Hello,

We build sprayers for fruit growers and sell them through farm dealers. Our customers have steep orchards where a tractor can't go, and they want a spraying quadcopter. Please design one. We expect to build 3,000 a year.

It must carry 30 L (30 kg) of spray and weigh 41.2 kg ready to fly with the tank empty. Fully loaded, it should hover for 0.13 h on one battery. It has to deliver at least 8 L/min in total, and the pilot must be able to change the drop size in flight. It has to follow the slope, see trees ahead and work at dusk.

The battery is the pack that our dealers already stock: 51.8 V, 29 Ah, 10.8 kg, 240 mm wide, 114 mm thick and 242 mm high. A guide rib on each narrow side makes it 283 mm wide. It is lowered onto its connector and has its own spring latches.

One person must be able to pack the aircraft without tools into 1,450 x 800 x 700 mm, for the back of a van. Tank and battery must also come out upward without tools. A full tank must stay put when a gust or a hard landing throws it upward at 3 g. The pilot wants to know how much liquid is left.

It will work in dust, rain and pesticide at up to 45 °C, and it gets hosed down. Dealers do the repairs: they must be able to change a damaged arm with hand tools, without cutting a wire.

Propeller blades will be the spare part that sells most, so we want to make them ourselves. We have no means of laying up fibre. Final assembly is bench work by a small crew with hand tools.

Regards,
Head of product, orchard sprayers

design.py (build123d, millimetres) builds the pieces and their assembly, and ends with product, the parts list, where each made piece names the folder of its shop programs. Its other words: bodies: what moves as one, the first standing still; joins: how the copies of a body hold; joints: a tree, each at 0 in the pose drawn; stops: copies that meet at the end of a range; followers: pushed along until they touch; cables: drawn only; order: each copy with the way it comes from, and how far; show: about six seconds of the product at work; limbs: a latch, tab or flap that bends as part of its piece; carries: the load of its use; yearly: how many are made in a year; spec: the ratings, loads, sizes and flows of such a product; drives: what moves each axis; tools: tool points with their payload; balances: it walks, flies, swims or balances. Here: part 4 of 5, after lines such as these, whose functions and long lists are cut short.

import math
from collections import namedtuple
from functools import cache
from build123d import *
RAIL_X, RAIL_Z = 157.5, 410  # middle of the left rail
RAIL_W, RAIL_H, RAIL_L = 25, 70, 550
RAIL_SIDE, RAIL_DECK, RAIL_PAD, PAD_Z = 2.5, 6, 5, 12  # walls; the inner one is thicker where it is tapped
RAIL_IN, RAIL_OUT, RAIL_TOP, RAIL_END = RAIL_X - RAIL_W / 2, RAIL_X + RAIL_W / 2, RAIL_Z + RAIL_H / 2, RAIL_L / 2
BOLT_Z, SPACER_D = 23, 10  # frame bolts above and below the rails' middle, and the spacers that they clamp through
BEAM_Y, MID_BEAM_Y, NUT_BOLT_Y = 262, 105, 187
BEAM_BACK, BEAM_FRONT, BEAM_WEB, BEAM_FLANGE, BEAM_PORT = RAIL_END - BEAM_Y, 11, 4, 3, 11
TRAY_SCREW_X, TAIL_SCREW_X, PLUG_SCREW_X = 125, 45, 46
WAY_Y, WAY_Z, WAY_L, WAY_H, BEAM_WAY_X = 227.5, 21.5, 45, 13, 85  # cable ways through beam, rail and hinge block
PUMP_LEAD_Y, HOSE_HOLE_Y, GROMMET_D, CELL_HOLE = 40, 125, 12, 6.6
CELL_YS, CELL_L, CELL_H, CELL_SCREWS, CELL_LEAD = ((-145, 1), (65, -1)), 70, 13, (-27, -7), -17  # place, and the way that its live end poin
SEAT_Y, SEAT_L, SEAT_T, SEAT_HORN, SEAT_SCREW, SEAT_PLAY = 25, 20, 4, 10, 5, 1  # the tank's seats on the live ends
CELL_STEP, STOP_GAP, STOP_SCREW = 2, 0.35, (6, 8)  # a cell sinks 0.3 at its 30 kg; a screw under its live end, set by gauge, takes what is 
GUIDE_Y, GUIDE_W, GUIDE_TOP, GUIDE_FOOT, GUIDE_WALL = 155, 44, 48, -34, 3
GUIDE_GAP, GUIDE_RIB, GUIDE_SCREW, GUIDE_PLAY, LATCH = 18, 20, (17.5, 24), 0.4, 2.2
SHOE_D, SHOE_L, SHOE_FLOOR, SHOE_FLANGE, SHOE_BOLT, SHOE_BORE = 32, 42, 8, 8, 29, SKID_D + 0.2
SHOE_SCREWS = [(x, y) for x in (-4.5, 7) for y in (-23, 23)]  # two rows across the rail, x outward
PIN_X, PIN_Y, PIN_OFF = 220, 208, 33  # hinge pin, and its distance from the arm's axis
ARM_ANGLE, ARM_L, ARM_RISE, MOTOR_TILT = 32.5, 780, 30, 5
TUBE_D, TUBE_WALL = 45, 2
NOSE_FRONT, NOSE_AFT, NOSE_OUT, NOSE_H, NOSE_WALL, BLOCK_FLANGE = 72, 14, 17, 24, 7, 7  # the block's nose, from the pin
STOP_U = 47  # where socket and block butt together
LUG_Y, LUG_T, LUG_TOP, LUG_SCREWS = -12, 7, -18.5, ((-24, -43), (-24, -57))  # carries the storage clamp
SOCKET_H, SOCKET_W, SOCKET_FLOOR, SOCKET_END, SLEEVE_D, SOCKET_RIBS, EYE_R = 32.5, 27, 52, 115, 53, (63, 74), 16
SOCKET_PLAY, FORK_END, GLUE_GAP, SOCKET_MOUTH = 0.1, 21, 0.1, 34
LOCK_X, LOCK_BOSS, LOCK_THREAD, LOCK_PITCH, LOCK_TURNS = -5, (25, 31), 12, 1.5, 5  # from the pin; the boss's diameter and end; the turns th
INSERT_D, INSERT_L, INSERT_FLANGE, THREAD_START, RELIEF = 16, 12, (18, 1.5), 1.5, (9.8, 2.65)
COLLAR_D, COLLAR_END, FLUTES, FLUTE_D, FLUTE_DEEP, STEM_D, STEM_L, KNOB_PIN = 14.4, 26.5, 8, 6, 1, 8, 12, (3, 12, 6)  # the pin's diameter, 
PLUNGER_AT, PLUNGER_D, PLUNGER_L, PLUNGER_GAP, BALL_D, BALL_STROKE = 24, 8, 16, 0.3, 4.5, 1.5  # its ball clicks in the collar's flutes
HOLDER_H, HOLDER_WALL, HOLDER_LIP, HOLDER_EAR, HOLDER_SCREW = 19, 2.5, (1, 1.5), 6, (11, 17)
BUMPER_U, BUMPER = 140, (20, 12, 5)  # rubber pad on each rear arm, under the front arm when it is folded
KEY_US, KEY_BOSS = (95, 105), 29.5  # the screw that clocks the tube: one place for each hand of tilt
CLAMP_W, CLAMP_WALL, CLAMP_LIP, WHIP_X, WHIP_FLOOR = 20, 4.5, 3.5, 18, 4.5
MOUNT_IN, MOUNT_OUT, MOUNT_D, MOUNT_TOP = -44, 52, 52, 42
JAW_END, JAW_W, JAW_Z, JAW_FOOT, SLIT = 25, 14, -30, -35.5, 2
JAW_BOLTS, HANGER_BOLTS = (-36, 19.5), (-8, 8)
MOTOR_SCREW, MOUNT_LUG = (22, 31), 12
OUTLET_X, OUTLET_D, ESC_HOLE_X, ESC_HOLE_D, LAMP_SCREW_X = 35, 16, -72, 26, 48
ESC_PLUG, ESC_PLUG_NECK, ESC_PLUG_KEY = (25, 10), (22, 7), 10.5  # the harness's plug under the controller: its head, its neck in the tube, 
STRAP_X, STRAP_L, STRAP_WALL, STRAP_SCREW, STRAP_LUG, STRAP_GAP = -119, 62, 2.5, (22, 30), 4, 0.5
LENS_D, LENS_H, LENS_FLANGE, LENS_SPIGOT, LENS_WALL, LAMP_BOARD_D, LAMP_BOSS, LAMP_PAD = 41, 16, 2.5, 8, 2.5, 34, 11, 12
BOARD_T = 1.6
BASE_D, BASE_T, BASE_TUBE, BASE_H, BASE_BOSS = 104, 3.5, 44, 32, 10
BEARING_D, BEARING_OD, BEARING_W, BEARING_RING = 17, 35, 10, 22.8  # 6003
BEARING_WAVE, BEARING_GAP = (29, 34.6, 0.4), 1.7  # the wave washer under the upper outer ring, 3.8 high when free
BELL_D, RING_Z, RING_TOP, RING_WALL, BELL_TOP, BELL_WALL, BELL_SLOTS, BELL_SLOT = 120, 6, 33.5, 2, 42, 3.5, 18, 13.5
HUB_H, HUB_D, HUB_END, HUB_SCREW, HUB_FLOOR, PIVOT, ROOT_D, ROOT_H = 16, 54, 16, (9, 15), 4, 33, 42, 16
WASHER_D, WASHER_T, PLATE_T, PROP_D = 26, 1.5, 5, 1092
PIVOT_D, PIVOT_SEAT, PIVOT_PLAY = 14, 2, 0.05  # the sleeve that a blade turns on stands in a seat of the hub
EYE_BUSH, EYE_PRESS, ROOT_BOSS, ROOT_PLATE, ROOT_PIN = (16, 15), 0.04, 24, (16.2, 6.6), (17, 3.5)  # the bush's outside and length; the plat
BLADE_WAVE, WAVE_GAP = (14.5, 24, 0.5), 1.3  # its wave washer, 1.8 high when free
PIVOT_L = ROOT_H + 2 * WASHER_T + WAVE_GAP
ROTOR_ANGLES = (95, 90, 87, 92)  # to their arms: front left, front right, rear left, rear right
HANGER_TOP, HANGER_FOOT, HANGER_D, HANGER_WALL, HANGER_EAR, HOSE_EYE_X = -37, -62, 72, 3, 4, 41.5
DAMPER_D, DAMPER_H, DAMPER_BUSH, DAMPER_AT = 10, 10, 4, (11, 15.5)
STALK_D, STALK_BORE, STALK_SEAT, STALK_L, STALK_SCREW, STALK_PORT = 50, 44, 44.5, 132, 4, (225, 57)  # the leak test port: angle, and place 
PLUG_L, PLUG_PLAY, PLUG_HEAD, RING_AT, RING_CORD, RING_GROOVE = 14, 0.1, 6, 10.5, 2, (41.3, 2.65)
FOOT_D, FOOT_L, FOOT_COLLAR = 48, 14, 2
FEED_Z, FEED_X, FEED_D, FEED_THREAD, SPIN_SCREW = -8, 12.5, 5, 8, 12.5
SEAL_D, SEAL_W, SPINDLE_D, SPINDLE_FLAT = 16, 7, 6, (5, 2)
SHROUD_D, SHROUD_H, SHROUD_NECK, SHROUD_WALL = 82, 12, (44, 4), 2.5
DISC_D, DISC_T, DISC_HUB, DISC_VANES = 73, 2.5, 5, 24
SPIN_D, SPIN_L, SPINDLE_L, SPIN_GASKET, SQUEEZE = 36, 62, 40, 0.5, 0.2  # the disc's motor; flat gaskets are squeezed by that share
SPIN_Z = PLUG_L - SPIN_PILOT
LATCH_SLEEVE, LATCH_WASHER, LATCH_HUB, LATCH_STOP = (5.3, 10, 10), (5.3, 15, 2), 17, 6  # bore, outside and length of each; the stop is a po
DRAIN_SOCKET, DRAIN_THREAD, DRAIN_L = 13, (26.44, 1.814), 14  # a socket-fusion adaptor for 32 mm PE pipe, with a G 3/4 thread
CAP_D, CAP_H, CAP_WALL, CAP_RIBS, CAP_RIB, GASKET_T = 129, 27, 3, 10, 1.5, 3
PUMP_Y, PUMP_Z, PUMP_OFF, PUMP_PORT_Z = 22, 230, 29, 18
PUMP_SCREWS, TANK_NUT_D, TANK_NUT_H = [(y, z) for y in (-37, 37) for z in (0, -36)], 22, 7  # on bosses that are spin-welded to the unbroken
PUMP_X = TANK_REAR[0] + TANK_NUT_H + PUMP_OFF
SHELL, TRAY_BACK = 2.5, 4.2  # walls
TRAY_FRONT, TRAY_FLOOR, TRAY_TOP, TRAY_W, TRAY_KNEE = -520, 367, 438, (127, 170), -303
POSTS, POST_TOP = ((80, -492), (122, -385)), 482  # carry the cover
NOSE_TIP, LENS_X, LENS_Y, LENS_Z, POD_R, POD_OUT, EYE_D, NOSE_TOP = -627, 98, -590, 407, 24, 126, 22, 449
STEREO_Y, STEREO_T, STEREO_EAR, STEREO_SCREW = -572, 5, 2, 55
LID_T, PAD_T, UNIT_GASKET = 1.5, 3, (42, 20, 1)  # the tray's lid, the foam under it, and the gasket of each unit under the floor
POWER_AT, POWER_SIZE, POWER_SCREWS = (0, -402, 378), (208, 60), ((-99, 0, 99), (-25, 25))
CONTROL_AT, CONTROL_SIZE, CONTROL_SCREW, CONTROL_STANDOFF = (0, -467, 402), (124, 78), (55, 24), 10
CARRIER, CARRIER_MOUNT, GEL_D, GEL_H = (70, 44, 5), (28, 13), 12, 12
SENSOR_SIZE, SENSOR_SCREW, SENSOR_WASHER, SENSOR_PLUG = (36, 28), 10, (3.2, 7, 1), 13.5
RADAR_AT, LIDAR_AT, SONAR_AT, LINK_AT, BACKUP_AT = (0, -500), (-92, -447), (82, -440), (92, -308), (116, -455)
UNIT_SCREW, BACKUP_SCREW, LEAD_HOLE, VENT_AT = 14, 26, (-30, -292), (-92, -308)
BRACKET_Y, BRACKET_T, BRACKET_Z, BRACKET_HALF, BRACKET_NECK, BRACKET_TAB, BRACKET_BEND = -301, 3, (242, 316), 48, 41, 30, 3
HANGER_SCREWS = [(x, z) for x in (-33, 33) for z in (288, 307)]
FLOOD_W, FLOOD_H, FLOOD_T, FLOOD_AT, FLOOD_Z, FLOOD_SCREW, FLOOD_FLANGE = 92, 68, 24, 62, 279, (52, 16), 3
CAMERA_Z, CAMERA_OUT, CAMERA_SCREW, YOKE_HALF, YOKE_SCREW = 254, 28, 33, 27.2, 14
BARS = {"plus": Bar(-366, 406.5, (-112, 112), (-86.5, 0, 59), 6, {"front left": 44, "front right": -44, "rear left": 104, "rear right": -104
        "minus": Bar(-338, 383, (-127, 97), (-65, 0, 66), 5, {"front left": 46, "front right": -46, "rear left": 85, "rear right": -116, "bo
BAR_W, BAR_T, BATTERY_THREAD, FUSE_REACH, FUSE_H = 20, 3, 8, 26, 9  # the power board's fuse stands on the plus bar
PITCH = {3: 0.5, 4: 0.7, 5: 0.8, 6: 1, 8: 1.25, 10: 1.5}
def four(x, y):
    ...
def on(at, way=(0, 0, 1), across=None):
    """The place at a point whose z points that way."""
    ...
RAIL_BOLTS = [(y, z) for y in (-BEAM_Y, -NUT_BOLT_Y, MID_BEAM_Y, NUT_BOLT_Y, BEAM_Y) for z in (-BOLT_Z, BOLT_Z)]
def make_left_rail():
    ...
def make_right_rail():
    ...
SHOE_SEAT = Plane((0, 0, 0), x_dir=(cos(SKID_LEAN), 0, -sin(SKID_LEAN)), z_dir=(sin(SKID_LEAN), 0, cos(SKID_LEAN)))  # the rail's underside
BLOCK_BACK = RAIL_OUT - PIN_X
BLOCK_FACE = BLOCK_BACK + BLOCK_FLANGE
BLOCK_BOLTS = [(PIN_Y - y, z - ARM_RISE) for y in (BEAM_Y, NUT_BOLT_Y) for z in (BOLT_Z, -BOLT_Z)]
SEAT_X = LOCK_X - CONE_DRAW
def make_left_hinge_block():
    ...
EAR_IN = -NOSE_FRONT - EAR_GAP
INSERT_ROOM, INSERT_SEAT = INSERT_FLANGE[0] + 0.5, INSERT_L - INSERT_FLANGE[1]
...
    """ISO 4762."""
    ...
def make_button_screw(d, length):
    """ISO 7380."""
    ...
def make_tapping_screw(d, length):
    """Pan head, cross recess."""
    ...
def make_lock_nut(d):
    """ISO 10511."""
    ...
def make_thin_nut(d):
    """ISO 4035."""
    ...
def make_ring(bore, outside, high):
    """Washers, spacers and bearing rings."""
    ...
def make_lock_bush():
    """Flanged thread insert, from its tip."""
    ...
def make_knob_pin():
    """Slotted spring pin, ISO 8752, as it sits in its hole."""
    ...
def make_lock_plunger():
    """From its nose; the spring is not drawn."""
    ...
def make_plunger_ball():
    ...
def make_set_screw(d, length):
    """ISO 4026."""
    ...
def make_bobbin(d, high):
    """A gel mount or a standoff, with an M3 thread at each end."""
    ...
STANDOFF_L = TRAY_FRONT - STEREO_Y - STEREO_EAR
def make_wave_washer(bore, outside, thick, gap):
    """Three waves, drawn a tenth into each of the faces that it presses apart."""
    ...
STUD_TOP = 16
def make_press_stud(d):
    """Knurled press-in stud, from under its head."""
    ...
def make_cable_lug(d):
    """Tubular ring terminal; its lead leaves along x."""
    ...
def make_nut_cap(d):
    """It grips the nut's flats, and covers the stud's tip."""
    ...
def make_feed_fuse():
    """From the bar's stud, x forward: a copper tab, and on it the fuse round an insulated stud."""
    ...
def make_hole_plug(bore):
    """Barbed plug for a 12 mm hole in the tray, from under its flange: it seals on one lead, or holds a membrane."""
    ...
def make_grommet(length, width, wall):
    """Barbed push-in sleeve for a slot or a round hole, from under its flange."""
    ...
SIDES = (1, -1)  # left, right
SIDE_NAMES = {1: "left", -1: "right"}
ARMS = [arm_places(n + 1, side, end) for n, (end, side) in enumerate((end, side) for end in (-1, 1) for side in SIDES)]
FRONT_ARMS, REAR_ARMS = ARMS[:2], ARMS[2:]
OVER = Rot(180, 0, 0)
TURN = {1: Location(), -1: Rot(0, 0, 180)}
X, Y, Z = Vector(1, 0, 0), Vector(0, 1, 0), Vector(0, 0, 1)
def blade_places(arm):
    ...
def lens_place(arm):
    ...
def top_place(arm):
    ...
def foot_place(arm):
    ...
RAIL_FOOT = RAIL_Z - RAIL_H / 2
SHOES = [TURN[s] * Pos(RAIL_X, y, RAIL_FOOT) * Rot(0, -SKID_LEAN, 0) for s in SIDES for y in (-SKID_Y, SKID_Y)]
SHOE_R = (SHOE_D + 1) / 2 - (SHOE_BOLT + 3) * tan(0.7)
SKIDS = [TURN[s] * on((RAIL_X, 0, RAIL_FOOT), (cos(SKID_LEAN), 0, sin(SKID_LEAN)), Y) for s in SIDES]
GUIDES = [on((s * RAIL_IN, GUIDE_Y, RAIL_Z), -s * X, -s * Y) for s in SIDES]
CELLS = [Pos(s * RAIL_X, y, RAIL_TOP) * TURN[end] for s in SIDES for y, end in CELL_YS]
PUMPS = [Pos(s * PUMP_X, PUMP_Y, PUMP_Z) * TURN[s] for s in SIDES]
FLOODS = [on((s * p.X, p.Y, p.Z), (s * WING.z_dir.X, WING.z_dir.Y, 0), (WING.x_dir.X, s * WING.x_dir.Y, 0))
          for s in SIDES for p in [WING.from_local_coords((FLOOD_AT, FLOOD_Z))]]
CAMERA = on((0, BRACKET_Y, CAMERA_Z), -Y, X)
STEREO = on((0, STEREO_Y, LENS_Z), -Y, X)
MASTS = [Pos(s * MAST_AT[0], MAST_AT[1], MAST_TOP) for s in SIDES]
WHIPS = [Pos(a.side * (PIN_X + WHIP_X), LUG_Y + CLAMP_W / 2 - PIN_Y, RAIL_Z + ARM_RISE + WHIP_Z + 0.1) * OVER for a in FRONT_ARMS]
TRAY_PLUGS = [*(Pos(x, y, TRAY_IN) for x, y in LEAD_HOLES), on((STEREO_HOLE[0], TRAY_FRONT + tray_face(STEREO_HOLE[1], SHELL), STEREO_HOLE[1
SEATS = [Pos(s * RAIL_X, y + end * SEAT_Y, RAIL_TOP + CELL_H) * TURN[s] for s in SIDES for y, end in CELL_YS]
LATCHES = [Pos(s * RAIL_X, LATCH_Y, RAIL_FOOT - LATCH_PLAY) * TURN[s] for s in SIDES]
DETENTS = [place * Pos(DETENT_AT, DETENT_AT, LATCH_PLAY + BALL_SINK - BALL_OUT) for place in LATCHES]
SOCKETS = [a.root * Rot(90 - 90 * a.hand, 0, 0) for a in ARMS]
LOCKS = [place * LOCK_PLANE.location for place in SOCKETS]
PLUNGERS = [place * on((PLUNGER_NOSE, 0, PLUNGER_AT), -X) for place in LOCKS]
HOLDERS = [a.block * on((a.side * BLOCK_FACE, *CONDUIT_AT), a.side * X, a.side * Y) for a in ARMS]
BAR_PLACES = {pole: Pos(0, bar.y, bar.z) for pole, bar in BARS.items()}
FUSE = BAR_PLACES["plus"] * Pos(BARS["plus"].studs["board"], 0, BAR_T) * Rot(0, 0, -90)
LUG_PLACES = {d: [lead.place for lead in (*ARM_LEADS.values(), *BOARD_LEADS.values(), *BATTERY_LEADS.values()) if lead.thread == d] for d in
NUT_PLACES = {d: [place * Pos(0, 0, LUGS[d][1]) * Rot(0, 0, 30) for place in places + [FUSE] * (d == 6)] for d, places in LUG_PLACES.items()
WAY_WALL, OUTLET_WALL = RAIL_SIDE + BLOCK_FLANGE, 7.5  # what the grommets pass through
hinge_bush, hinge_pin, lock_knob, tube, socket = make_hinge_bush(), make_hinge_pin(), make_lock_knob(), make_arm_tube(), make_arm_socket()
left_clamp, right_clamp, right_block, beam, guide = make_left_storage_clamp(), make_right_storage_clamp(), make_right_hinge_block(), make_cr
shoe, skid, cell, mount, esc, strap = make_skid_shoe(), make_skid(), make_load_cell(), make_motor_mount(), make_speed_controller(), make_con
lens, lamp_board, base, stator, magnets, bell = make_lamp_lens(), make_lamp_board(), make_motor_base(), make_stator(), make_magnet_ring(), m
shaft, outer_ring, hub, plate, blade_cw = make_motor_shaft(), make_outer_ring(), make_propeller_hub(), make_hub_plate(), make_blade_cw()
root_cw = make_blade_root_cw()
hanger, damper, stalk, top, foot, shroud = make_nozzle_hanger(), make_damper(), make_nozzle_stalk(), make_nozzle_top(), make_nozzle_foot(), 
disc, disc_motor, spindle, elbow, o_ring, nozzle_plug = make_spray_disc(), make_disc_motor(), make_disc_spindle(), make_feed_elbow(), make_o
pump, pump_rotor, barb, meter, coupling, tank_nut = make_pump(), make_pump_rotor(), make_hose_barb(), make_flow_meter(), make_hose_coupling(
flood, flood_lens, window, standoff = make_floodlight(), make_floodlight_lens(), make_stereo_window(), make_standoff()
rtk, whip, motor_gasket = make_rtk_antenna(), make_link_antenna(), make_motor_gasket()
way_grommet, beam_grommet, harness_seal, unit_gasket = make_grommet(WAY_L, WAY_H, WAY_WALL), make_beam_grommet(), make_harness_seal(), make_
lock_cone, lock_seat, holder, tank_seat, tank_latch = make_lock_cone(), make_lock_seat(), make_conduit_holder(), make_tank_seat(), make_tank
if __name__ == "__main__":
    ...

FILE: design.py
    cap_screw, button, tapping, nut, thin_nut = make_cap_screw, make_button_screw, make_tapping_screw, make_lock_nut, make_thin_nut

    assembly = Compound(children=[
        Pos(RAIL_X, 0, RAIL_Z) * make_left_rail(),  # Left rail-1
        Pos(-RAIL_X, 0, RAIL_Z) * make_right_rail(),  # Right rail-1
        *[on((s * RAIL_IN, y, RAIL_Z + z), s * X) * make_ring(6.4, SPACER_D, RAIL_W - RAIL_SIDE) for s in SIDES for y, z in RAIL_BOLTS],  # Rail spacer
        *[Pos(0, y, RAIL_Z) * TURN[way] * beam for y, way in ((-BEAM_Y, -1), (MID_BEAM_Y, 1), (BEAM_Y, 1))],  # Cross beam
        *[a.block * make_left_hinge_block() for a in ARMS if a.side > 0],  # Left hinge block
        *[a.block * right_block for a in ARMS if a.side < 0],  # Right hinge block
        *[a.block * on((a.side * BLOCK_FACE, y, z), a.side * X) * cap_screw(6, 45) for a in ARMS for y, z in BLOCK_BOLTS[:2]],  # Beam bolt
        *[a.block * on((a.side * BLOCK_FACE, y, z), a.side * X) * cap_screw(6, 40) for a in ARMS for y, z in BLOCK_BOLTS[2:]],  # Block bolt
        *[a.block * on((a.side * (BLOCK_BACK - RAIL_W), y, z), -a.side * X) * nut(6) for a in ARMS for y, z in BLOCK_BOLTS[2:]],  # Block nut
        *[on((s * RAIL_OUT, MID_BEAM_Y, RAIL_Z + z), s * X) * button(6, 40) for s in SIDES for z in (-BOLT_Z, BOLT_Z)],  # Mid beam screw
        *[Pos(s * RAIL_X, y, RAIL_FOOT) * OVER * make_grommet(GROMMET_D, GROMMET_D, RAIL_DECK) for s in SIDES for y in (PUMP_LEAD_Y, HOSE_HOLE_Y)],  # Rail grommet
        *[on((s * RAIL_IN, -WAY_Y, RAIL_Z + WAY_Z), -s * X, Y) * make_grommet(WAY_L, WAY_H, RAIL_PAD) for s in SIDES],  # Inner grommet
        *[a.block * on((a.side * BLOCK_FACE, PIN_Y - WAY_Y, WAY_Z - ARM_RISE), a.side * X, Y) * way_grommet for a in ARMS],  # Hinge grommet
        *[place * shoe for place in SHOES],  # Skid shoe
        *[place * SHOE_SEAT.location * Pos(x, y, -SHOE_FLANGE) * OVER * cap_screw(5, 16) for place in SHOES for x, y in SHOE_SCREWS],  # Shoe screw
        *[place * skid for place in SKIDS],  # Skid
        *[place * on((SHOE_R, 0, -SHOE_BOLT), X) * button(5, 40) for place in SHOES],  # Skid bolt
        *[place * on((-SHOE_R, 0, -SHOE_BOLT), -X) * nut(5) for place in SHOES],  # Skid nut
        *[place * guide for place in GUIDES],  # Battery guide
        *[place * Pos(x, y, GUIDE_WALL) * button(4, 8) for place in GUIDES for x, y in four(*GUIDE_SCREW)],  # Guide screw
        *[place * Pos(0, CELL_LEAD) * OVER * make_ring(3.6, CELL_HOLE + 0.3, RAIL_DECK + 1) for place in CELLS],  # Cell grommet
        *[place * Pos(0, SEAT_Y, CELL_STEP - STOP_GAP) * make_set_screw(*STOP_SCREW) for place in CELLS],  # Overload stop
        *[place * cell for place in CELLS],  # Load cell
        *[place * Pos(0, y, 8) * cap_screw(4, 14) for place in CELLS for y in CELL_SCREWS],  # Cell screw
        *[place * tank_seat for place in SEATS],  # Tank seat
        *[place * Pos(0, y, SEAT_T / 2) * button(3, 8) for place in SEATS for y in (-SEAT_SCREW, SEAT_SCREW)],  # Seat screw
        *[place * tank_latch for place in LATCHES],  # Tank latch
        *[place * Pos(0, 0, -LATCH_H) * make_ring(*LATCH_SLEEVE) for place in LATCHES],  # Latch sleeve
        *[place * Pos(0, 0, -LATCH_H) * OVER * make_ring(*LATCH_WASHER) for place in LATCHES],  # Latch washer
        *[place * Pos(0, 0, -LATCH_H - LATCH_WASHER[2]) * OVER * cap_screw(5, 20) for place in LATCHES],  # Latch screw
        *[place * make_lock_plunger() for place in DETENTS],  # Latch plunger
        *[place * make_plunger_ball() for place in DETENTS],  # Latch ball
        *[a.block * Pos(0, LUG_Y) * Rot(-90, 0, 0) * left_clamp for a in ARMS if a.side > 0],  # Left storage clamp
        *[a.block * Pos(0, LUG_Y) * Rot(-90, 0, 0) * right_clamp for a in ARMS if a.side < 0],  # Right storage clamp
        *[a.block * on((a.side * x, LUG_Y + 5, z), Y) * cap_screw(4, 12) for a in ARMS for x, z in LUG_SCREWS],  # Clamp screw
        *[place * whip for place in WHIPS],  # Link antenna
        *[place * Pos(0, 0, -WHIP_FLOOR + 0.25) * OVER * thin_nut(5) for place in WHIPS],  # Link antenna nut

        *[a.pin * turn * Pos(0, 0, NOSE_H) * hinge_bush for a in ARMS for turn in (Location(), OVER)],  # Hinge bush
        *[a.block * on((a.side * SEAT_X, EAR_IN, 0), -Y) * lock_seat for a in ARMS],  # Lock seat
        *[place * holder for place in HOLDERS],  # Conduit holder
        *[place * Pos(x, HOLDER_SCREW[1], HOLDER_EAR) * cap_screw(4, 12) for place in HOLDERS for x in (-HOLDER_SCREW[0], HOLDER_SCREW[0])],  # Holder screw
        *[place * socket for place in SOCKETS],  # Arm socket
        *[place * make_lock_bush() for place in LOCKS],  # Lock bush
        *[a.pin * Pos(0, 0, -SOCKET_H) * hinge_pin for a in ARMS],  # Hinge pin
        *[a.pin * Pos(0, 0, -SOCKET_H) * OVER * nut(8) for a in ARMS],  # Hinge nut
        *[place * lock_cone for place in LOCKS],  # Lock cone
        *[place * Pos(0, 0, COLLAR_END) * lock_knob for place in LOCKS],  # Lock knob
        *[place * on((0, 0, COLLAR_END + KNOB_PIN[2]), X) * make_knob_pin() for place in LOCKS],  # Knob pin
        *[place * make_lock_plunger() for place in PLUNGERS],  # Lock plunger
        *[place * make_plunger_ball() for place in PLUNGERS],  # Plunger ball
        *[a.root * on((SOCKET_FLOOR, 0, 0), X) * make_grommet(SOCKET_MOUTH, SOCKET_MOUTH, SOCKET_FLOOR - STOP_U) for a in ARMS],  # Socket grommet
        *[a.pod * tube for a in ARMS],  # Arm tube
        *[a.pod * Pos(ESC_HOLE_X, 0, TUBE_D / 2) * OVER * make_ring(ESC_PLUG_NECK[0] - 0.3, ESC_HOLE_D + 0.3, ESC_PLUG_NECK[1]) for a in ARMS],  # Controller grommet
        *[a.root * Pos(KEY_US[a.hand < 0], 0, KEY_BOSS) * button(4, 10) for a in ARMS],  # Key screw
        *[a.root * Pos(BUMPER_U, 0) * make_arm_bumper() for a in REAR_ARMS],  # Arm bumper
        *[a.pod * mount for a in ARMS],  # Motor mount
        *[a.pod * on((x, JAW_W / 2, JAW_Z), Y) * cap_screw(4, 20) for a in ARMS for x in JAW_BOLTS],  # Jaw bolt
        *[a.pod * on((x, -JAW_W / 2, JAW_Z), -Y, X) * nut(4) for a in ARMS for x in JAW_BOLTS],  # Jaw nut
        *[a.pod * on((x, JAW_W / 2, JAW_Z), Y) * cap_screw(4, 20) for a in FRONT_ARMS for x in HANGER_BOLTS],  # Middle jaw bolt
        *[a.pod * on((x, -JAW_W / 2, JAW_Z), -Y, X) * nut(4) for a in FRONT_ARMS for x in HANGER_BOLTS],  # Middle jaw nut
        *[a.pod * esc for a in ARMS],  # Speed controller
        *[a.pod * make_controller_plug() for a in ARMS],  # Controller plug
        *[a.pod * make_phase_plug() for a in ARMS],  # Phase plug
        *[a.pod * Pos(STRAP_X, 0) * strap for a in ARMS],  # Controller strap
        *[a.pod * Pos(STRAP_X + x, y, STRAP_TOP - STRAP_LUG) * OVER * cap_screw(4, 12) for a in ARMS for x, y in four(*STRAP_SCREW)],  # Strap screw
        *[lens_place(a) * lens for a in ARMS],  # Lamp lens
        *[lens_place(a) * lamp_board for a in ARMS],  # Lamp board
        *[lens_place(a) * Pos(x, 0) * OVER * tapping(2.2, 9.5) for a in ARMS for x in (-LAMP_BOSS, LAMP_BOSS)],  # Lamp board screw
        *[a.pod * on((LAMP_SCREW_X, way * MOUNT_D / 2, 0), way * Y) * button(3, 8) for a in ARMS for way in (1, -1)],  # Lens screw

        *[a.motor * base for a in ARMS],  # Motor base
        *[a.motor * Pos(x, y, -MOUNT_LUG) * OVER * cap_screw(5, 20) for a in ARMS for x, y in four(*MOTOR_SCREW)],  # Motor screw
        *[a.motor * stator for a in ARMS],  # Stator
        *[a.motor * Pos(0, 0, z) * outer_ring for a in ARMS for z in (0, BASE_H - BEARING_W)],  # Bearing outer ring
        *[a.motor * Pos(0, 0, z) * make_ring(BEARING_D, BEARING_RING, BEARING_W) for a in ARMS for z in (0, BASE_H - BEARING_W)],  # Bearing inner ring
        *[a.motor * Pos(0, 0, BEARING_W) * make_ring(BEARING_D + 0.2, 22, BASE_H - 2 * BEARING_W) for a in ARMS],  # Bearing spacer
        *[a.motor * Pos(0, 0, UPPER_SEAT) * make_wave_washer(*BEARING_WAVE, BEARING_GAP) for a in ARMS],  # Bearing spring
        *[a.rotor * magnets for a in ARMS],  # Magnet ring
        *[a.rotor * bell for a in ARMS],  # Motor bell
        *[a.rotor * shaft for a in ARMS],  # Motor shaft
        *[a.rotor * OVER * make_ring(6.6, 22, 2) for a in ARMS],  # Thrust washer
        *[a.rotor * OVER * Pos(0, 0, 2) * cap_screw(6, 14) for a in ARMS],  # Shaft screw
        *[a.rotor * Pos(0, 0, BELL_TOP) * hub for a in ARMS],  # Propeller hub
        *[a.rotor * Pos(x, y, BELL_TOP + HUB_FLOOR) * cap_screw(4, 12) for a in ARMS for x, y in four(*HUB_SCREW)],  # Hub screw
        *[place * Pos(0, 0, z) * make_ring(PIVOT_D + 0.1, WASHER_D, WASHER_T) for a in ARMS for place in blade_places(a) for z in (-ROOT_H / 2 - WASHER_T, ROOT_H / 2)],  # Blade washer
        *[place * Pos(0, 0, -ROOT_H / 2 - WASHER_T - PIVOT_SEAT) * make_ring(8.1, PIVOT_D - PIVOT_PLAY, PIVOT_L + PIVOT_SEAT) for a in ARMS for place in blade_places(a)],  # Blade sleeve
        *[place * Pos(0, 0, ROOT_H / 2 + WASHER_T) * make_wave_washer(*BLADE_WAVE, WAVE_GAP) for a in ARMS for place in blade_places(a)],  # Blade spring
        *[place * blade_cw for a in ARMS if a.hand > 0 for place in blade_places(a)],  # Blade CW
        *[place * make_blade_ccw() for a in ARMS if a.hand < 0 for place in blade_places(a)],  # Blade CCW
        *[place * root_cw for a in ARMS if a.hand > 0 for place in blade_places(a)],  # Blade root CW
        *[place * make_blade_root_ccw() for a in ARMS if a.hand < 0 for place in blade_places(a)],  # Blade root CCW
        *[place * Pos(0, 0, -EYE_BUSH[1] / 2) * make_ring(PIVOT_D, EYE_BUSH[0] + EYE_PRESS, EYE_BUSH[1]) for a in ARMS for place in blade_places(a)],  # Blade bush
        *[a.rotor * Pos(0, 0, BELL_TOP + HUB_H + PIVOT_L) * plate for a in ARMS],  # Hub plate
        *[place * Pos(0, 0, ROOT_H / 2 + WASHER_T + WAVE_GAP + PLATE_T) * button(8, 40) for a in ARMS for place in blade_places(a)],  # Blade bolt

        *[a.pod * Pos(OUTLET_X, 0, -MOUNT_D / 2) * OVER * make_grommet(OUTLET_D, OUTLET_D, OUTLET_WALL) for a in REAR_ARMS],  # Outlet grommet
        *[a.pod * hanger for a in REAR_ARMS],  # Nozzle hanger
        *[a.pod * on((x, JAW_W / 2 + HANGER_EAR, JAW_Z), Y) * cap_screw(4, 30) for a in REAR_ARMS for x in HANGER_BOLTS],  # Hanger bolt
        *[a.pod * on((x, -JAW_W / 2 - HANGER_EAR, JAW_Z), -Y, X) * nut(4) for a in REAR_ARMS for x in HANGER_BOLTS],  # Hanger nut
        *[top_place(a) * Pos(x, y, PLUG_HEAD) * damper for a in REAR_ARMS for x, y in four(*DAMPER_AT)],  # Nozzle damper
        *[a.pod * Pos(x, y, HANGER_TOP) * button(3, 6) for a in REAR_ARMS for x, y in four(*DAMPER_AT)],  # Damper screw
        *[top_place(a) * top for a in REAR_ARMS],  # Nozzle top
        *[top_place(a) * Pos(0, 0, PLUG_HEAD) * nozzle_plug for a in REAR_ARMS],  # Nozzle plug
        *[top_place(a) * stalk for a in REAR_ARMS],  # Nozzle stalk
        *[top_place(a) * on(b.at, -Vector(b.way)) * button(3, 6) for a in REAR_ARMS for b in STALK_BORES],  # Stalk screw
        *[top_place(a) * on(PORT_BORE.at, PORT_WAY) * button(3, 5) for a in REAR_ARMS],  # Port screw
        *[top_place(a) * Pos(0, 0, z) * o_ring for a in REAR_ARMS for z in (-RING_AT, RING_AT - STALK_L)],  # Stalk seal
        *[foot_place(a) * foot for a in REAR_ARMS],  # Nozzle foot
        *[foot_place(a) * Pos(0, 0, -FOOT_L) * make_ring(SPINDLE_D, SEAL_D, SEAL_W) for a in REAR_ARMS],  # Spindle seal
        *[foot_place(a) * Pos(0, 0, SPIN_Z - SPIN_GASKET) * motor_gasket for a in REAR_ARMS],  # Motor gasket
        *[foot_place(a) * Pos(0, 0, SPIN_Z) * disc_motor for a in REAR_ARMS],  # Disc motor
        *[foot_place(a) * Pos(0, 0, SPIN_Z) * spindle for a in REAR_ARMS],  # Disc spindle
        *[foot_place(a) * Pos(0, 0, -FOOT_L) * shroud for a in REAR_ARMS],  # Disc shroud
        *[foot_place(a) * Pos(0, y, -FOOT_L - SHROUD_WALL) * OVER * cap_screw(3, 35) for a in REAR_ARMS for y in (-SPIN_SCREW, SPIN_SCREW)],  # Disc motor screw
        *[foot_place(a) * Pos(0, 0, SPIN_Z - SPINDLE_L) * disc for a in REAR_ARMS],  # Spray disc
        *[foot_place(a) * Pos(0, 0, SPIN_Z - SPINDLE_L - DISC_HUB) * OVER * nut(4) for a in REAR_ARMS],  # Disc nut
        *[foot_place(a) * Pos(FOOT_D / 2, 0, FEED_Z) * elbow for a in REAR_ARMS],  # Feed elbow

        Location() * make_tank(),  # Tank-1
        NECK * make_filler_basket(),  # Filler basket-1
        NECK * Pos(0, 0, CAP_SEAT - GASKET_T) * make_cap_gasket(),  # Cap gasket-1
        NECK * Rot(0, 0, 90) * Pos(0, 0, CAP_SEAT) * make_filler_cap(),  # Filler cap-1
        NECK * Pos(0, 0, CAP_SEAT) * make_vent_valve(),  # Vent valve-1
        DRAIN * make_drain_adaptor(),  # Drain adaptor-1
        DRAIN * make_sump_strainer(),  # Sump strainer-1
        *[place * on((-PUMP_OFF - TANK_NUT_H, y, z), X) * tank_nut for place in PUMPS for y, z in PUMP_SCREWS],  # Tank nut
        *[place * pump for place in PUMPS],  # Pump
        *[place * pump_rotor for place in PUMPS],  # Pump rotor
        *[place * on((3 - PUMP_OFF, y, z), X) * button(5, 8) for place in PUMPS for y, z in PUMP_SCREWS],  # Pump screw

        *[on((s * PUMP_X, PUMP_Y - PUMP_HEAD, PUMP_Z + PUMP_PORT_Z), -Y) * barb for s in SIDES],  # Hose barb
        *[on((s * PUMP_X, PUMP_Y + PUMP_HEAD, PUMP_Z + PUMP_PORT_Z), Y, -X) * meter for s in SIDES],  # Flow meter
        *[on((s * PUMP_X, PUMP_Y + PUMP_HEAD + METER_L, PUMP_Z + PUMP_PORT_Z), Y, -X) * coupling for s in SIDES],  # Hose coupling
        Location() * make_battery_socket(),  # Battery socket-1
        *[on((x, RAIL_END, RAIL_Z), Y) * cap_screw(4, 12) for x in (-PLUG_SCREW_X, PLUG_SCREW_X)],  # Socket screw
        Location() * make_battery(),  # Battery-1
        Location() * make_tail_cover(),  # Tail cover-1
        *[on((x, RAIL_END + 3, z), Y) * cap_screw(4, 10) for x, z in TAIL_SCREWS],  # Tail screw

        Location() * make_nose_tray(),  # Nose tray-1
        *[on((x, -RAIL_END - tray_face(RAIL_Z + z, TRAY_BACK), RAIL_Z + z), -Y) * button(4, 12) for x, z in four(TRAY_SCREW_X, BOLT_Z)],  # Tray screw
        *[on((s * BEAM_WAY_X, -RAIL_END - tray_face(RAIL_Z, TRAY_BACK), RAIL_Z), Y, s * X) * beam_grommet for s in SIDES],  # Beam grommet
        *[on((s * RAIL_X, -RAIL_END - tray_face(RAIL_Z, TRAY_BACK), RAIL_Z), Y, s * X) * harness_seal for s in SIDES],  # Harness seal
        *[place * make_hole_plug(3.7) for place in TRAY_PLUGS],  # Tray grommet
        Pos(*VENT_AT, TRAY_IN) * make_hole_plug(0),  # Tray vent-1
        *[Pos(x, y, UNIT_Z) * unit_gasket for x, y in UNITS_AT],  # Unit gasket
        Location() * make_stereo_housing(),  # Stereo housing-1
        STEREO * make_stereo_camera(),  # Stereo camera-1
        *[STEREO * Pos(x, 0, STEREO_Y - LENS_Y) * window for x in (-LENS_X, LENS_X)],  # Stereo lens
        *[STEREO * Pos(x, 0, -STEREO_EAR) * OVER * standoff for x in (-STEREO_SCREW, STEREO_SCREW)],  # Camera standoff
        *[on((x, TRAY_FRONT + tray_face(LENS_Z, SHELL), LENS_Z), Y) * button(4, 8) for x in (-STEREO_SCREW, STEREO_SCREW)],  # Standoff screw
        Pos(*RADAR_AT, UNIT_Z) * make_radar(),  # Radar-1
        Pos(*LIDAR_AT, UNIT_Z) * make_lidar(),  # Lidar-1
        Pos(*SONAR_AT, UNIT_Z) * make_sonar(),  # Ultrasonic ranger-1
        Pos(*LINK_AT, UNIT_Z) * make_link_module(),  # Link module-1
        *[Pos(x, y, TRAY_IN) * button(4, 10) for x, y in UNIT_SCREWS],  # Sensor screw
        Location() * make_lamp_hanger(),  # Lamp hanger-1
        Location() * make_lamp_bracket(),  # Lamp bracket-1
        *[on((x, BRACKET_Y - BRACKET_T, z), -Y) * button(4, 12) for x, z in HANGER_SCREWS],  # Lamp bar screw
        *[on((x, BRACKET_Y + BRACKET_T, z), Y) * nut(4) for x, z in HANGER_SCREWS],  # Lamp bar nut
        *[Pos(x, y, TRAY_IN) * button(4, 12) for x, y in BRACKET_SCREWS],  # Bracket screw
        *[Pos(x, y, TRAY_FLOOR - BRACKET_T) * OVER * nut(4) for x, y in BRACKET_SCREWS],  # Bracket nut
        *[place * flood for place in FLOODS],  # Floodlight
        *[place * flood_lens for place in FLOODS],  # Floodlight lens
        *[place * Pos(x, y, FLOOD_FLANGE) * button(4, 12) for place in FLOODS for x, y in four(*FLOOD_SCREW)],  # Floodlight screw
        *[place * Pos(x, y, -BRACKET_T) * OVER * nut(4) for place in FLOODS for x, y in four(*FLOOD_SCREW)],  # Floodlight nut
        CAMERA * make_camera_yoke(),  # Camera yoke-1
        CAMERA * make_camera_head(),  # Camera head-1
        *[CAMERA * on((way * YOKE_HALF, 0, YOKE_SCREW), way * X) * button(3, 5) for way in SIDES],  # Yoke screw
        *[CAMERA * Pos(x, 0, 3) * button(4, 12) for x in (-CAMERA_SCREW, CAMERA_SCREW)],  # Camera screw
        *[CAMERA * Pos(x, 0, -BRACKET_T) * OVER * nut(4) for x in (-CAMERA_SCREW, CAMERA_SCREW)],  # Camera nut
        Pos(POWER_AT) * make_power_board(),  # Power board-1
        *[Pos(x, y, POWER_AT[2] + BOARD_T) * tapping(2.9, 9.5) for x, y in POWER_BOSSES],  # Power board screw
        BAR_PLACES["plus"] * make_bus_bar(),  # Bus bar-1
        BAR_PLACES["minus"] * make_return_bar(),  # Return bar-1
        *[BAR_PLACES["plus"] * Pos(x, 0) * make_press_stud(6) for x in BARS["plus"].studs.values()],  # Lead stud
        *[BAR_PLACES["minus"] * Pos(x, 0) * make_press_stud(5) for x in BARS["minus"].studs.values()],  # Return stud
        *[BAR_PLACES[pole] * Pos(bar.battery, 0) * make_press_stud(8) for pole, bar in BARS.items()],  # Battery stud
        *[BAR_PLACES[pole] * Pos(x, 0, BAR_T) * tapping(4.2, 16) for pole, bar in BARS.items() for x in bar.screws],  # Bar screw
        FUSE * make_feed_fuse(),  # Feed fuse-1
        *[place * make_cable_lug(6) for place in LUG_PLACES[6]],  # Lead lug
        *[place * make_cable_lug(5) for place in LUG_PLACES[5]],  # Return lug
        *[place * make_cable_lug(8) for place in LUG_PLACES[8]],  # Battery lug
        *[place * nut(6) for place in NUT_PLACES[6]],  # Lead nut
        *[place * nut(5) for place in NUT_PLACES[5]],  # Return nut
        *[place * nut(8) for place in NUT_PLACES[8]],  # Battery nut
        *[place * make_nut_cap(6) for place in NUT_PLACES[6]],  # Lead cap
        *[place * make_nut_cap(5) for place in NUT_PLACES[5]],  # Return cap
        *[place * make_nut_cap(8) for place in NUT_PLACES[8]],  # Battery cap
        *[Pos(x, y, TRAY_IN) * make_bobbin(GEL_D, GEL_H) for x, y in GEL_MOUNTS],  # Board damper
        *[Pos(x, y, TRAY_FLOOR) * OVER * button(3, 6) for x, y in GEL_MOUNTS],  # Board damper screw
        Pos(CARRIER_AT) * make_sensor_carrier(),  # Sensor carrier-1
        *[Pos(x, y, CARRIER_AT[2] + CARRIER[2]) * button(3, 8) for x, y in GEL_MOUNTS],  # Carrier screw
        *[Pos(SENSOR_AT) * Pos(0, y) * OVER * make_ring(*SENSOR_WASHER) for y in (-SENSOR_SCREW, SENSOR_SCREW)],  # Sensor board washer
        Pos(SENSOR_AT) * make_sensor_board(),  # Sensor board-1
        *[Pos(SENSOR_AT) * Pos(0, y, BOARD_T) * button(3, 6) for y in (-SENSOR_SCREW, SENSOR_SCREW)],  # Sensor board screw
        *[Pos(x, y, STANDOFF_Z) * make_bobbin(6, CONTROL_STANDOFF) for x, y in CONTROL_BOSSES],  # Board standoff
        *[Pos(x, y, STANDOFF_Z - SHELL) * OVER * button(3, 6) for x, y in CONTROL_BOSSES],  # Board standoff screw
        Pos(CONTROL_AT) * make_control_board(),  # Flight control board-1
        *[Pos(x, y, CONTROL_AT[2] + BOARD_T) * button(3, 5) for x, y in CONTROL_BOSSES],  # Control board screw
        Pos(*BACKUP_AT, BACKUP_Z) * make_backup_battery(),  # Backup battery-1
        *[Pos(x, y, BACKUP_Z + 2) * tapping(2.9, 9.5) for x, y in BACKUP_BOSSES],  # Backup screw
        Pos(0, 0, LID_Z - PAD_T) * make_lid_gasket(),  # Lid gasket-1
        Pos(0, 0, LID_Z) * make_tray_lid(),  # Tray lid-1
        *[Pos(x, y, LID_Z + LID_T) * tapping(2.9, 9.5) for x, y in LID_SCREWS],  # Lid screw
        Location() * make_front_cover(),  # Front cover-1
        *[place * rtk for place in MASTS],  # RTK antenna
        *[place * Pos(0, 0, -SHELL) * OVER * thin_nut(10) for place in MASTS],  # Antenna nut
        *[Pos(x, y, POST_TOP - 3) * OVER * tapping(4.2, 19) for x, y in COVER_SCREWS],  # Cover screw
    ])


# ======== The product
def at(place, *point):
    return list((place * Pos(*point)).position) if point else list(place.position)


def way(place, direction):
    return list((place * Pos(direction)).position - place.position)


def copies(name, each=1, n=1):
    """The names of the n-th set of so many copies."""
    return [f"{name}-{(n - 1) * each + k + 1}" for k in range(each)]


def made(folder, material, finish, **more):
    return {"folder": folder, "material": material, "finish": finish, **more}


def unit(name, material, finish, grams, *threads):
    return {"bought": name, "material": material, "finish": finish, "grams": grams, **({"threads": list(threads)} if threads else {})}


def thread(male, d, start, end, pitch=None):
    return {"male": male, "d": d, "pitch": pitch or PITCH[d], "from": list(start), "to": list(end)}


def bobbin_threads(high):
    return thread(False, 3, (0, 0, high), (0, 0, high - DAMPER_BUSH)), thread(False, 3, (0, 0, 0), (0, 0, DAMPER_BUSH))


GRAPHITE, BLACK, BLUE, STEEL = "#343436 paint", "#2a2a2c plastic", "#2c45e6 plastic", "stainless steel"
CASTING, NYLON = "aluminium A380", "PA6-GF30"
BLADE_STUFF = "PPS-GF40"
MOTOR_KIT, DISC_MOTOR = "frameless brushless outrunner motor 111 x 18, 85 rpm/V, 51.8 V 3000 W", "brushless disc motor 36 x 62 with driver and two ball bearings, 52 V 150 W, 18000 rpm"
PUMP_UNIT, CAMERA_UNIT = "diaphragm pump with brushless motor and driver, 52 V 60 W, 5 L/min, FKM valves", "pilot camera 1080p on sealed tilt servo, Ethernet, 12 V 3 W"
STEREO_UNIT, FLOOD_UNIT = "stereo camera on aluminium bar with vision processor, base 196, 12 V 8 W", "LED floodlight with finned housing and driver, 24 to 100 V 15 W"
PLUNGER_UNIT = "ball plunger M8 x 16, slot, stainless, heavy spring, 36 to 60 N"
# Every screw into metal that has no lock nut goes in with a threadlocker that spares plastics; every thread in the liquid's way, and every screw through the tray's walls, with sealant.
FASTENERS = {
    "ISO4762 M6x45": ["Beam bolt"], "ISO4762 M6x40": ["Block bolt"], "ISO4762 M6x14": ["Shaft screw"], "ISO4762 M5x20": ["Motor screw", "Latch screw"], "ISO4762 M5x16": ["Shoe screw"],
    "ISO4762 M4x30": ["Hanger bolt"], "ISO4762 M4x20": ["Jaw bolt", "Middle jaw bolt"], "ISO4762 M4x14": ["Cell screw"], "ISO4762 M4x10": ["Tail screw"],
    "ISO4762 M4x12": ["Clamp screw", "Strap screw", "Hub screw", "Socket screw", "Holder screw"], "ISO4762 M3x35": ["Disc motor screw"],
    "ISO7380 M8x40": ["Blade bolt"], "ISO7380 M6x40": ["Mid beam screw"], "ISO7380 M5x40": ["Skid bolt"], "ISO7380 M5x8": ["Pump screw"],
    "ISO7380 M4x12": ["Tray screw", "Bracket screw", "Lamp bar screw", "Floodlight screw", "Camera screw"], "ISO7380 M4x10": ["Key screw", "Sensor screw"],
    "ISO7380 M4x8": ["Guide screw", "Standoff screw"], "ISO7380 M3x8": ["Lens screw", "Seat screw", "Carrier screw"],
    "ISO7380 M3x6": ["Stalk screw", "Damper screw", "Board damper screw", "Board standoff screw", "Sensor board screw"], "ISO7380 M3x5": ["Control board screw", "Port screw", "Yoke screw"],
    "ISO4026 M6x8": ["Overload stop"], "TAPPING 2.2x9.5": ["Lamp board screw"], "TAPPING 2.9x9.5": ["Backup screw", "Power board screw", "Lid screw"], "TAPPING 4.2x16": ["Bar screw"], "TAPPING 4.2x19": ["Cover screw"],
    "ISO7040 M8": ["Hinge nut", "Battery nut"], "ISO7040 M6": ["Block nut", "Lead nut"], "ISO7040 M5": ["Skid nut", "Return nut"], "ISO4035 M10": ["Antenna nut"], "ISO4035 M5": ["Link antenna nut"],
    "ISO10511 M4": ["Jaw nut", "Middle jaw nut", "Hanger nut", "Disc nut", "Bracket nut", "Lamp bar nut", "Floodlight nut", "Camera nut"]}
HIGH_TENSILE = ("Beam bolt", "Block bolt", "Blade bolt")  # class 10.9 with a black zinc flake coat; the rest is stainless
BRIGHT = ("Lamp bar screw", "Floodlight screw", "Camera screw", "Yoke screw", "Stalk screw", "Port screw", "Lens screw")
GROMMETS = {"Rail grommet": ("12 mm hole, 6 mm wall", 1), "Outlet grommet": ("16 mm hole, 7.5 mm wall", 1), "Socket grommet": ("34 mm hole, 5 mm wall", 2),
            "Cell grommet": ("6.6 mm hole, flush", 0.3), "Controller grommet": ("26 mm hole, flush, slit", 1.3), "Inner grommet": ("45 x 13 slot, 5 mm wall", 2),
            "Hinge grommet": ("45 x 13 slot, 9.5 mm wall", 3), "Tray grommet": ("12 mm hole, 2.5 mm wall, sealing on a 4 mm lead", 1)}
UNIT_THREADS = [thread(False, 4, (x, 0, 0), (x, 0, -9)) for x in (-UNIT_SCREW, UNIT_SCREW)]
SPINDLE_END = 0.3 - SPINDLE_L - DISC_HUB

PIECES = {
    "Left rail": made("left_rail", "aluminium 6061-T6", GRAPHITE), "Right rail": made("right_rail", "aluminium 6061-T6", GRAPHITE),
    "Cross beam": made("cross_beam", "aluminium 6063-T6", GRAPHITE), "Skid": made("skid", "aluminium 6063-T6", GRAPHITE), "Skid shoe": made("skid_shoe", CASTING, GRAPHITE),
    "Left hinge block": made("left_hinge_block", CASTING, GRAPHITE), "Right hinge block": made("right_hinge_block", CASTING, GRAPHITE),
    "Left storage clamp": made("left_storage_clamp", NYLON, BLACK), "Right storage clamp": made("right_storage_clamp", NYLON, BLACK),
    "Lock cone": made("lock_cone", "stainless steel 420", STEEL), "Lock seat": made("lock_seat", "stainless steel 420", STEEL),
    "Conduit holder": made("conduit_holder", NYLON, BLACK), "Tank seat": made("tank_seat", NYLON, BLACK), "Tank latch": made("tank_latch", CASTING, GRAPHITE),
    "Battery guide": made("battery_guide", NYLON, BLACK), "Arm socket": made("arm_socket", CASTING, GRAPHITE), "Motor mount": made("motor_mount", CASTING, GRAPHITE),
    "Controller strap": made("controller_strap", NYLON, BLACK), "Lamp lens": made("lamp_lens", "PC", "#f6f4e6 plastic"), "Lamp board": made("lamp_board", "FR4", "white plastic"),
    "Motor base": made("motor_base", CASTING, GRAPHITE), "Motor bell": made("motor_bell", CASTING, GRAPHITE), "Motor shaft": made("motor_shaft", "stainless steel 303", STEEL),
    "Propeller hub": made("propeller_hub", CASTING, GRAPHITE), "Hub plate": made("hub_plate", "aluminium 6061-T6", GRAPHITE),
    "Blade CW": made("blade_cw", BLADE_STUFF, "#4a4a4c plastic"), "Blade CCW": made("blade_ccw", BLADE_STUFF, "#4a4a4c plastic"),
    "Blade root CW": made("blade_root_cw", CASTING, "aluminium"), "Blade root CCW": made("blade_root_ccw", CASTING, "aluminium"),
    "Nozzle hanger": made("nozzle_hanger", NYLON, BLACK), "Nozzle top": made("nozzle_top", "aluminium 6061-T6", GRAPHITE),
    "Nozzle stalk": made("nozzle_stalk", "aluminium 6061-T6", "#2c4fdc paint"), "Nozzle foot": made("nozzle_foot", "aluminium 6061-T6", "#2c4fdc paint"),
    "Disc shroud": made("disc_shroud", "PP-GF30", BLACK), "Spray disc": made("spray_disc", "PPS-GF40", BLACK),
    "Tank": made("tank", "HDPE", "#ecebe8 plastic"),
    "Filler cap": made("filler_cap", "PP", BLUE),
    "Cap gasket": made("cap_gasket", "foam", "black rubber"), "Motor gasket": made("motor_gasket", "rubber FKM", "black rubber"),
    "Lid gasket": made("lid_gasket", "foam", "black rubber"), "Unit gasket": made("unit_gasket", "rubber EPDM", "black rubber"),
    "Harness seal": made("harness_seal", "rubber EPDM", "black rubber"), "Beam grommet": made("beam_grommet", "rubber EPDM", "black rubber"),
    "Tray lid": made("tray_lid", "aluminium 5052-H32", "aluminium"), "Bus bar": made("bus_bar", "copper", "tin"), "Return bar": made("return_bar", "copper", "tin"),
    "Sensor carrier": made("sensor_carrier", "mild steel S235", "zinc steel"), "Sensor board": made("sensor_board", "FR4", "green plastic"),
    "Nose tray": made("nose_tray", NYLON, BLACK), "Stereo housing": made("stereo_housing", NYLON, "#343436 plastic"),
    "Front cover": made("front_cover", "ASA", BLUE), "Tail cover": made("tail_cover", "ASA", BLUE), "Lamp bracket": made("lamp_bracket", "aluminium 5052-H32", GRAPHITE),
    "Lamp hanger": made("lamp_hanger", "aluminium 5052-H32", GRAPHITE),
    "Power board": made("power_board", "FR4", "green plastic"), "Flight control board": made("control_board", "FR4", "green plastic"),

    "Arm tube": unit("carbon fibre tube 45 x 41 x 780, cut and drilled", "carbon fibre", "#262628 plastic", 330),
    "Hinge pin": unit("shoulder screw 10 x 65, M8, ISO 7379, stainless", "stainless steel 420", "blackened steel", 54, thread(True, 8, (0, 0, 0), (0, 0, -13))),
    "Hinge bush": unit("flanged composite bush 10 x 12 x 7, flange 18", "mild steel strip with sintered bronze and PTFE lining", "tin-plated steel", 3),
    "Lock bush": unit("flanged thread insert M12 x 1.5, M16 x 1.5 outside, 12 long", "phosphor bronze", "bronze", 10,
                      thread(False, LOCK_THREAD, (0, 0, INSERT_L), (0, 0, 0), LOCK_PITCH), thread(True, INSERT_D, (0, 0, INSERT_SEAT), (0, 0, 0), LOCK_PITCH)),
    "Lock knob": unit("star knob 40, DIN 6336, steel hub with 8 mm bore and cross hole", "pa6, glass-filled", BLACK, 22),
    "Knob pin": unit("slotted spring pin ISO 8752 3 x 12, heavy duty, 6.32 kN", "stainless spring steel 301", STEEL, 0.4) | {"flexible": True},
    **dict.fromkeys(("Lock plunger", "Latch plunger"), unit(PLUNGER_UNIT, "stainless steel 303", "blackened steel", 4.8, thread(True, PLUNGER_D, (0, 0, -PLUNGER_L), (0, 0, 0)))),
    **dict.fromkeys(("Plunger ball", "Latch ball"), unit(PLUNGER_UNIT, "stainless steel 420, hardened", STEEL, 0.4)),
    "Latch sleeve": unit("round spacer M5 x 10, plain, outside 10, stainless", "stainless steel 304", STEEL, 4.5),  # it goes in with waterproof grease
    "Latch washer": unit("heavy washer DIN 7349 M5, 5.3 x 15 x 2", "stainless steel 304", "blackened steel", 2.4),
    "Speed controller": unit("potted speed controller 14S, 100 A, 160 A peak, field-oriented, with lamp output and two keyed sockets", "aluminium", GRAPHITE, 520,
                             *(thread(False, 4, (STRAP_X + x, y, TUBE_D / 2), (STRAP_X + x, y, TUBE_D / 2 + 10)) for x, y in four(*STRAP_SCREW))),
    "Controller plug": unit("keyed sealed plug 25 with moulded strain relief, 2 poles 160 A and 6 signal poles", "PA6-GF30 V0", BLACK, 22),
    "Phase plug": unit("keyed sealed plug, 3 poles 160 A", "PA6-GF30 V0", BLACK, 16),
    "Stator": unit(MOTOR_KIT, "electrical steel and copper", "copper", 680), "Magnet ring": unit(MOTOR_KIT, "steel and NdFeB", GRAPHITE, 270),
    "Bearing outer ring": {"bought": "BEARING 6003"}, "Bearing inner ring": {"bought": "BEARING 6003"},  # sealed, clearance C3; balls and cage are not drawn
    "Bearing spacer": unit("ground spacer sleeve 17 x 22 x 12", "stainless steel 304", STEEL, 14), "Thrust washer": unit("large washer ISO 7094 M6", "stainless steel 304", STEEL, 5),
    "Blade washer": unit("composite thrust washer 14 x 26 x 1.5, its lining toward the blade", "mild steel strip with sintered bronze and PTFE lining", "tin-plated steel", 4),
    "Blade sleeve": unit("ground spacer sleeve 8.1 x 14 x 22.3", "stainless steel 420", STEEL, 17),
    "Blade bush": unit("wrapped composite bush 14 x 16 x 15", "mild steel strip with sintered bronze and PTFE lining", "tin-plated steel", 5),
    "Blade spring": unit("wave spring washer 14.5 x 24 x 0.5, 280 N", "spring steel", "blackened steel", 1.1) | {"flexible": True},
    "Bearing spring": unit("wave spring washer for bearing 6003, 34.6 x 29 x 0.4, 60 N", "spring steel", "bright steel", 0.9) | {"flexible": True},
    "Lead stud": unit("knurled press-in stud M6 x 16", "stainless steel 304", STEEL, 4, thread(True, 6, (0, 0, BAR_T), (0, 0, STUD_TOP))),
    "Return stud": unit("knurled press-in stud M5 x 16", "stainless steel 304", STEEL, 3, thread(True, 5, (0, 0, BAR_T), (0, 0, STUD_TOP))),
    "Battery stud": unit("knurled press-in stud M8 x 16", "stainless steel 304", STEEL, 7, thread(True, 8, (0, 0, BAR_T), (0, 0, STUD_TOP))),
    "Lead lug": unit("bare ring terminal 10 mm2, M6", "copper, tinned", "tin", 3.6), "Battery lug": unit("bare ring terminal 35 mm2, M8", "copper, tinned", "tin", 11.1),
    "Return lug": unit("bare ring terminal 10 mm2, M5", "copper, tinned", "tin", 3.6),
    **{f"{name} cap": unit(f"push-on insulating cap for an M{d} nut", "rubber EPDM", "black rubber", grams) for name, d, grams in (("Return", 5, 1), ("Lead", 6, 1.3), ("Battery", 8, 1.8))},
    "Feed fuse": unit("terminal fuse 30 A, 70 V DC, breaks 2500 A, on its tab with an M6 eye and an insulated M6 stud", "copper and ceramic", BLACK, 32,
                      thread(True, 6, (FUSE_REACH, 0, FUSE_H), (FUSE_REACH, 0, FUSE_H + STUD_TOP - BAR_T))),
    "Arm bumper": unit("self-adhesive rubber bumper 20 x 12 x 5", "rubber EPDM", "black rubber", 1),
    "Tray vent": unit("push-in membrane vent for a 12 mm hole, IP67", "TPE", "black rubber", 1),
    "Rail spacer": unit("round spacer M6 x 22.5, plain, outside 10", "aluminium", "aluminium", 3),
    "Nozzle damper": unit("rubber vibration mount 10 x 10, M3 stud and bush", "rubber CR", "black rubber", 2, bobbin_threads(DAMPER_H)[0], thread(True, 3, (0, 0, 0), (0, 0, -5))),
    "Board damper": unit("gel vibration mount 12 x 12, two M3 bushes, 0.8 N/mm, for 15 to 50 g", "silicone gel", "black rubber", 2, *bobbin_threads(GEL_H)),
    "Board standoff": unit("round standoff M3 x 10, female-female", "aluminium", "aluminium", 0.6, *bobbin_threads(CONTROL_STANDOFF)),
    "Sensor board washer": unit("nylon washer 3.2 x 7 x 1", "PA6", "white plastic", 0.04),
    "Vent valve": unit("duckbill vent valve for a 6 mm hole, opens at 5 mbar", "rubber FKM", "black rubber", 1), "Stalk seal": {"bought": "ORING 41x2", "material": "rubber FKM"},
    "Nozzle plug": unit("sealed swivelling feed-through plug M8, 3 poles", "PA6", BLACK, 4, thread(True, LEAD_THREAD, (0, 0, 0), (0, 0, 2 - LEAD_DEEP))),
    "Spindle seal": unit("rotary shaft seal 6 x 16 x 7, type A, FKM", "rubber FKM", "black rubber", 2),
    "Disc motor": unit(DISC_MOTOR, "aluminium", "aluminium", 190, *(thread(False, 3, (0, y, 0), (0, y, 7)) for y in (-SPIN_SCREW, SPIN_SCREW))),
    "Disc spindle": unit(DISC_MOTOR, "stainless steel 420", STEEL, 70, thread(True, 4, (0, 0, SPINDLE_END), (0, 0, SPINDLE_END - 6.5))),
    "Feed elbow": unit("push-in elbow M8, 8 mm tube, swivelling, with anti-drip check and stainless thread", "acetal", BLACK, 12, thread(True, FEED_THREAD, (0, 0, 0), (-FEED_THREAD, 0, 0))),
    "Filler basket": unit("filler strainer basket 92, 30 mesh", "PP", "white plastic", 35),
    "Drain adaptor": unit("PE socket-fusion adaptor 32 x G 3/4, stainless thread", "HDPE", BLACK, 50, thread(False, DRAIN_THREAD[0], (0, 0, DRAIN_L), (0, 0, 2), DRAIN_THREAD[1])),
    "Sump strainer": unit("sump strainer G 3/4 with seal and swivelling head, 80 mesh, two unions for 9 x 6 hose", "PP", BLACK, 35,
                          thread(True, DRAIN_THREAD[0], (0, 0, DRAIN_L), (0, 0, 3), DRAIN_THREAD[1])),
    "Tank nut": unit("spin-weld boss 22 with blind stainless insert M5", "HDPE", "#ecebe8 plastic", 4, thread(False, 5, (0, 0, TANK_NUT_H), (0, 0, 1))),
    "Pump": unit(PUMP_UNIT, "PP-GF30", "#343436 plastic", 620, *(thread(False, 12, (0, y * PUMP_HEAD, PUMP_PORT_Z), (0, y * (PUMP_HEAD - 10), PUMP_PORT_Z), 1.5) for y in (1, -1))),
    "Pump rotor": unit(PUMP_UNIT, "stainless steel 420", STEEL, 160),
    "Hose barb": unit("hose barb M12 x 1.5 with union nut, for 9 x 6 hose", "PP", BLACK, 4, thread(True, 12, (0, 0, 0), (0, 0, -8), 1.5)),
    "Flow meter": unit("turbine flow meter 0.3 to 6 L/min, M12 x 1.5, 12 V, pulse output", "PP", BLACK, 35, thread(True, 12, (0, 0, 0), (0, 0, -8), 1.5)),
    "Hose coupling": unit("valved quick coupling elbow with FKM seal, for 8 x 6 tube", "acetal", BLACK, 7),
    **{name: unit(f"push-in rubber grommet for a {size}", "rubber EPDM", "black rubber", grams) for name, (size, grams) in GROMMETS.items()},
    "Load cell": unit("sealed digital beam load cell 30 kg, 0.3 mm at full load, safe to 45 kg, 12 V", "aluminium", GRAPHITE, 50,
                      *(thread(False, 3, (0, SEAT_Y + y, CELL_H), (0, SEAT_Y + y, CELL_H - 8)) for y in (-SEAT_SCREW, SEAT_SCREW))),
    "Battery": unit("lithium-ion battery pack 14S, 51.8 V 29 Ah, with protection, thermistors, current gauge, data bus, electronic switch and two spring latches that its handle frees", "PC-ABS", "#d9d9db plastic", 10800),
    "Battery socket": unit("floating battery blade connector, 2 x 2 blades, 400 A, 700 A for 10 s, with data contacts and thermistor", "PA6-GF30 V0", BLACK, 320,
                           *(thread(False, 4, (x, RAIL_END - BEAM_WEB, RAIL_Z), (x, RAIL_END - BEAM_WEB - 12, RAIL_Z)) for x in (-PLUG_SCREW_X, PLUG_SCREW_X))),
    "Backup battery": unit("backup battery pack 11.1 V 0.6 Ah with protection, thermistor and charger", "PC-ABS", BLACK, 60),
    "Stereo camera": unit(STEREO_UNIT, "aluminium", GRAPHITE, 220), "Stereo lens": unit(STEREO_UNIT, "glass", "chrome", 1),
    "Camera standoff": unit("hexagon standoff M4 x 50, male-female", "aluminium", "aluminium", 6,
                            thread(True, 4, (0, 0, 0), (0, 0, -10)), thread(False, 4, (0, 0, STANDOFF_L), (0, 0, STANDOFF_L - 10))),
    "Radar": unit("millimetre-wave radar 30 m, 12 V 2 W", "PBT", "#3c3c3e plastic", 180, *UNIT_THREADS),
    "Lidar": unit("scanning lidar 40 m, 12 V 2 W", "PC", BLACK, 90, *UNIT_THREADS),
    "Ultrasonic ranger": unit("sealed ultrasonic ranger, 12 V 0.3 W", "ABS", BLACK, 25, *UNIT_THREADS),
    "Link module": unit("radio link and dual RTK receiver module with camera port and finned case, 9 to 16 V 6 W", "aluminium", "#202022 paint", 190, *UNIT_THREADS),
    "Floodlight": unit(FLOOD_UNIT, "aluminium", "#1c1c1e paint", 260), "Floodlight lens": unit(FLOOD_UNIT, "PC", "#d8d8d4 plastic", 9),
    "Camera yoke": unit(CAMERA_UNIT, "PA6", "#343436 plastic", 55, *(thread(False, 3, (s * YOKE_HALF, 0, YOKE_SCREW), (s * (YOKE_HALF - 7), 0, YOKE_SCREW)) for s in SIDES)), "Camera head": unit(CAMERA_UNIT, "PA6", "#1c1c1e plastic", 50),
    "RTK antenna": unit("dual-band helical RTK antenna, M10 stud", "ASA", "#343436 plastic", 25, thread(True, 10, (0, 0, 0), (0, 0, -11))),
    "Link antenna": unit("rod antenna 2.4 GHz, M5 stud", "TPU", "#343436 plastic", 12, thread(True, 5, (0, 0, 0), (0, 0, -WHIP_STUD))),
    **{name: {"bought": size, "material": "alloy steel 42CrMo4" if name in HIGH_TENSILE else "stainless steel 304", "finish": STEEL if name in BRIGHT else "blackened steel"}
       for size, names in FASTENERS.items() for name in names}}


# ---- What moves as one
ARM_SET = {"Arm socket": 1, "Hinge pin": 1, "Hinge nut": 1, "Arm tube": 1, "Key screw": 1, "Motor mount": 1, "Jaw bolt": 2, "Jaw nut": 2, "Speed controller": 1,
           "Controller strap": 1, "Strap screw": 4, "Lamp lens": 1, "Lamp board": 1, "Lamp board screw": 2, "Lens screw": 2, "Motor base": 1, "Motor screw": 4, "Stator": 1, "Bearing outer ring": 2,
           "Bearing spring": 1, "Socket grommet": 1, "Controller grommet": 1, "Controller plug": 1, "Phase plug": 1, "Lock bush": 1, "Lock plunger": 1}
FRONT_SET = {"Middle jaw bolt": 2, "Middle jaw nut": 2}
NOZZLE_SET = {"Arm bumper": 1, "Outlet grommet": 1, "Motor gasket": 1, "Nozzle hanger": 1, "Hanger bolt": 2, "Hanger nut": 2, "Nozzle damper": 4, "Damper screw": 4, "Nozzle top": 1, "Nozzle plug": 1, "Nozzle stalk": 1, "Stalk screw": 4, "Port screw": 1,
              "Stalk seal": 2, "Nozzle foot": 1, "Spindle seal": 1, "Disc motor": 1, "Disc shroud": 1, "Disc motor screw": 2, "Feed elbow": 1}
ROTOR_SET = {"Bearing inner ring": 2, "Bearing spacer": 1, "Magnet ring": 1, "Motor bell": 1, "Motor shaft": 1, "Thrust washer": 1, "Shaft screw": 1, "Propeller hub": 1,
             "Hub screw": 4, "Blade sleeve": 2, "Blade washer": 4, "Blade spring": 2, "Hub plate": 1, "Blade bolt": 2}
DISC_SET = {"Disc spindle": 1, "Spray disc": 1, "Disc nut": 1}


def whole(counts, n):
    return [copy for name, each in counts.items() for copy in copies(name, each, n)]


def blades(arm):
    """For each of its two: the moulding, its root and its bush."""
    hand = "CW" if arm.hand > 0 else "CCW"
    return list(zip(*(copies(f"{piece} {hand}", 2, 1 + (arm.end > 0)) for piece in ("Blade", "Blade root")), copies("Blade bush", 2, arm.n)))


def block(arm):
    return f"{SIDE_NAMES[arm.side].title()} hinge block-{1 + (arm.end > 0)}"


def clamp(arm):
    return f"{SIDE_NAMES[arm.side].title()} storage clamp-{1 + (arm.end > 0)}"


def stowed(arm):
    """The lock is loosened, and both blades lie inward along the arm, clear of the body."""
    lean = 90 - ROTOR_ANGLES[arm.n - 1] + arm.hand * BLADE_SPLAY
    return {f"{arm.name} lock": 360 * LOCK_TURNS, f"{arm.name} blade 1": lean + 90, f"{arm.name} blade 2": lean - 90}
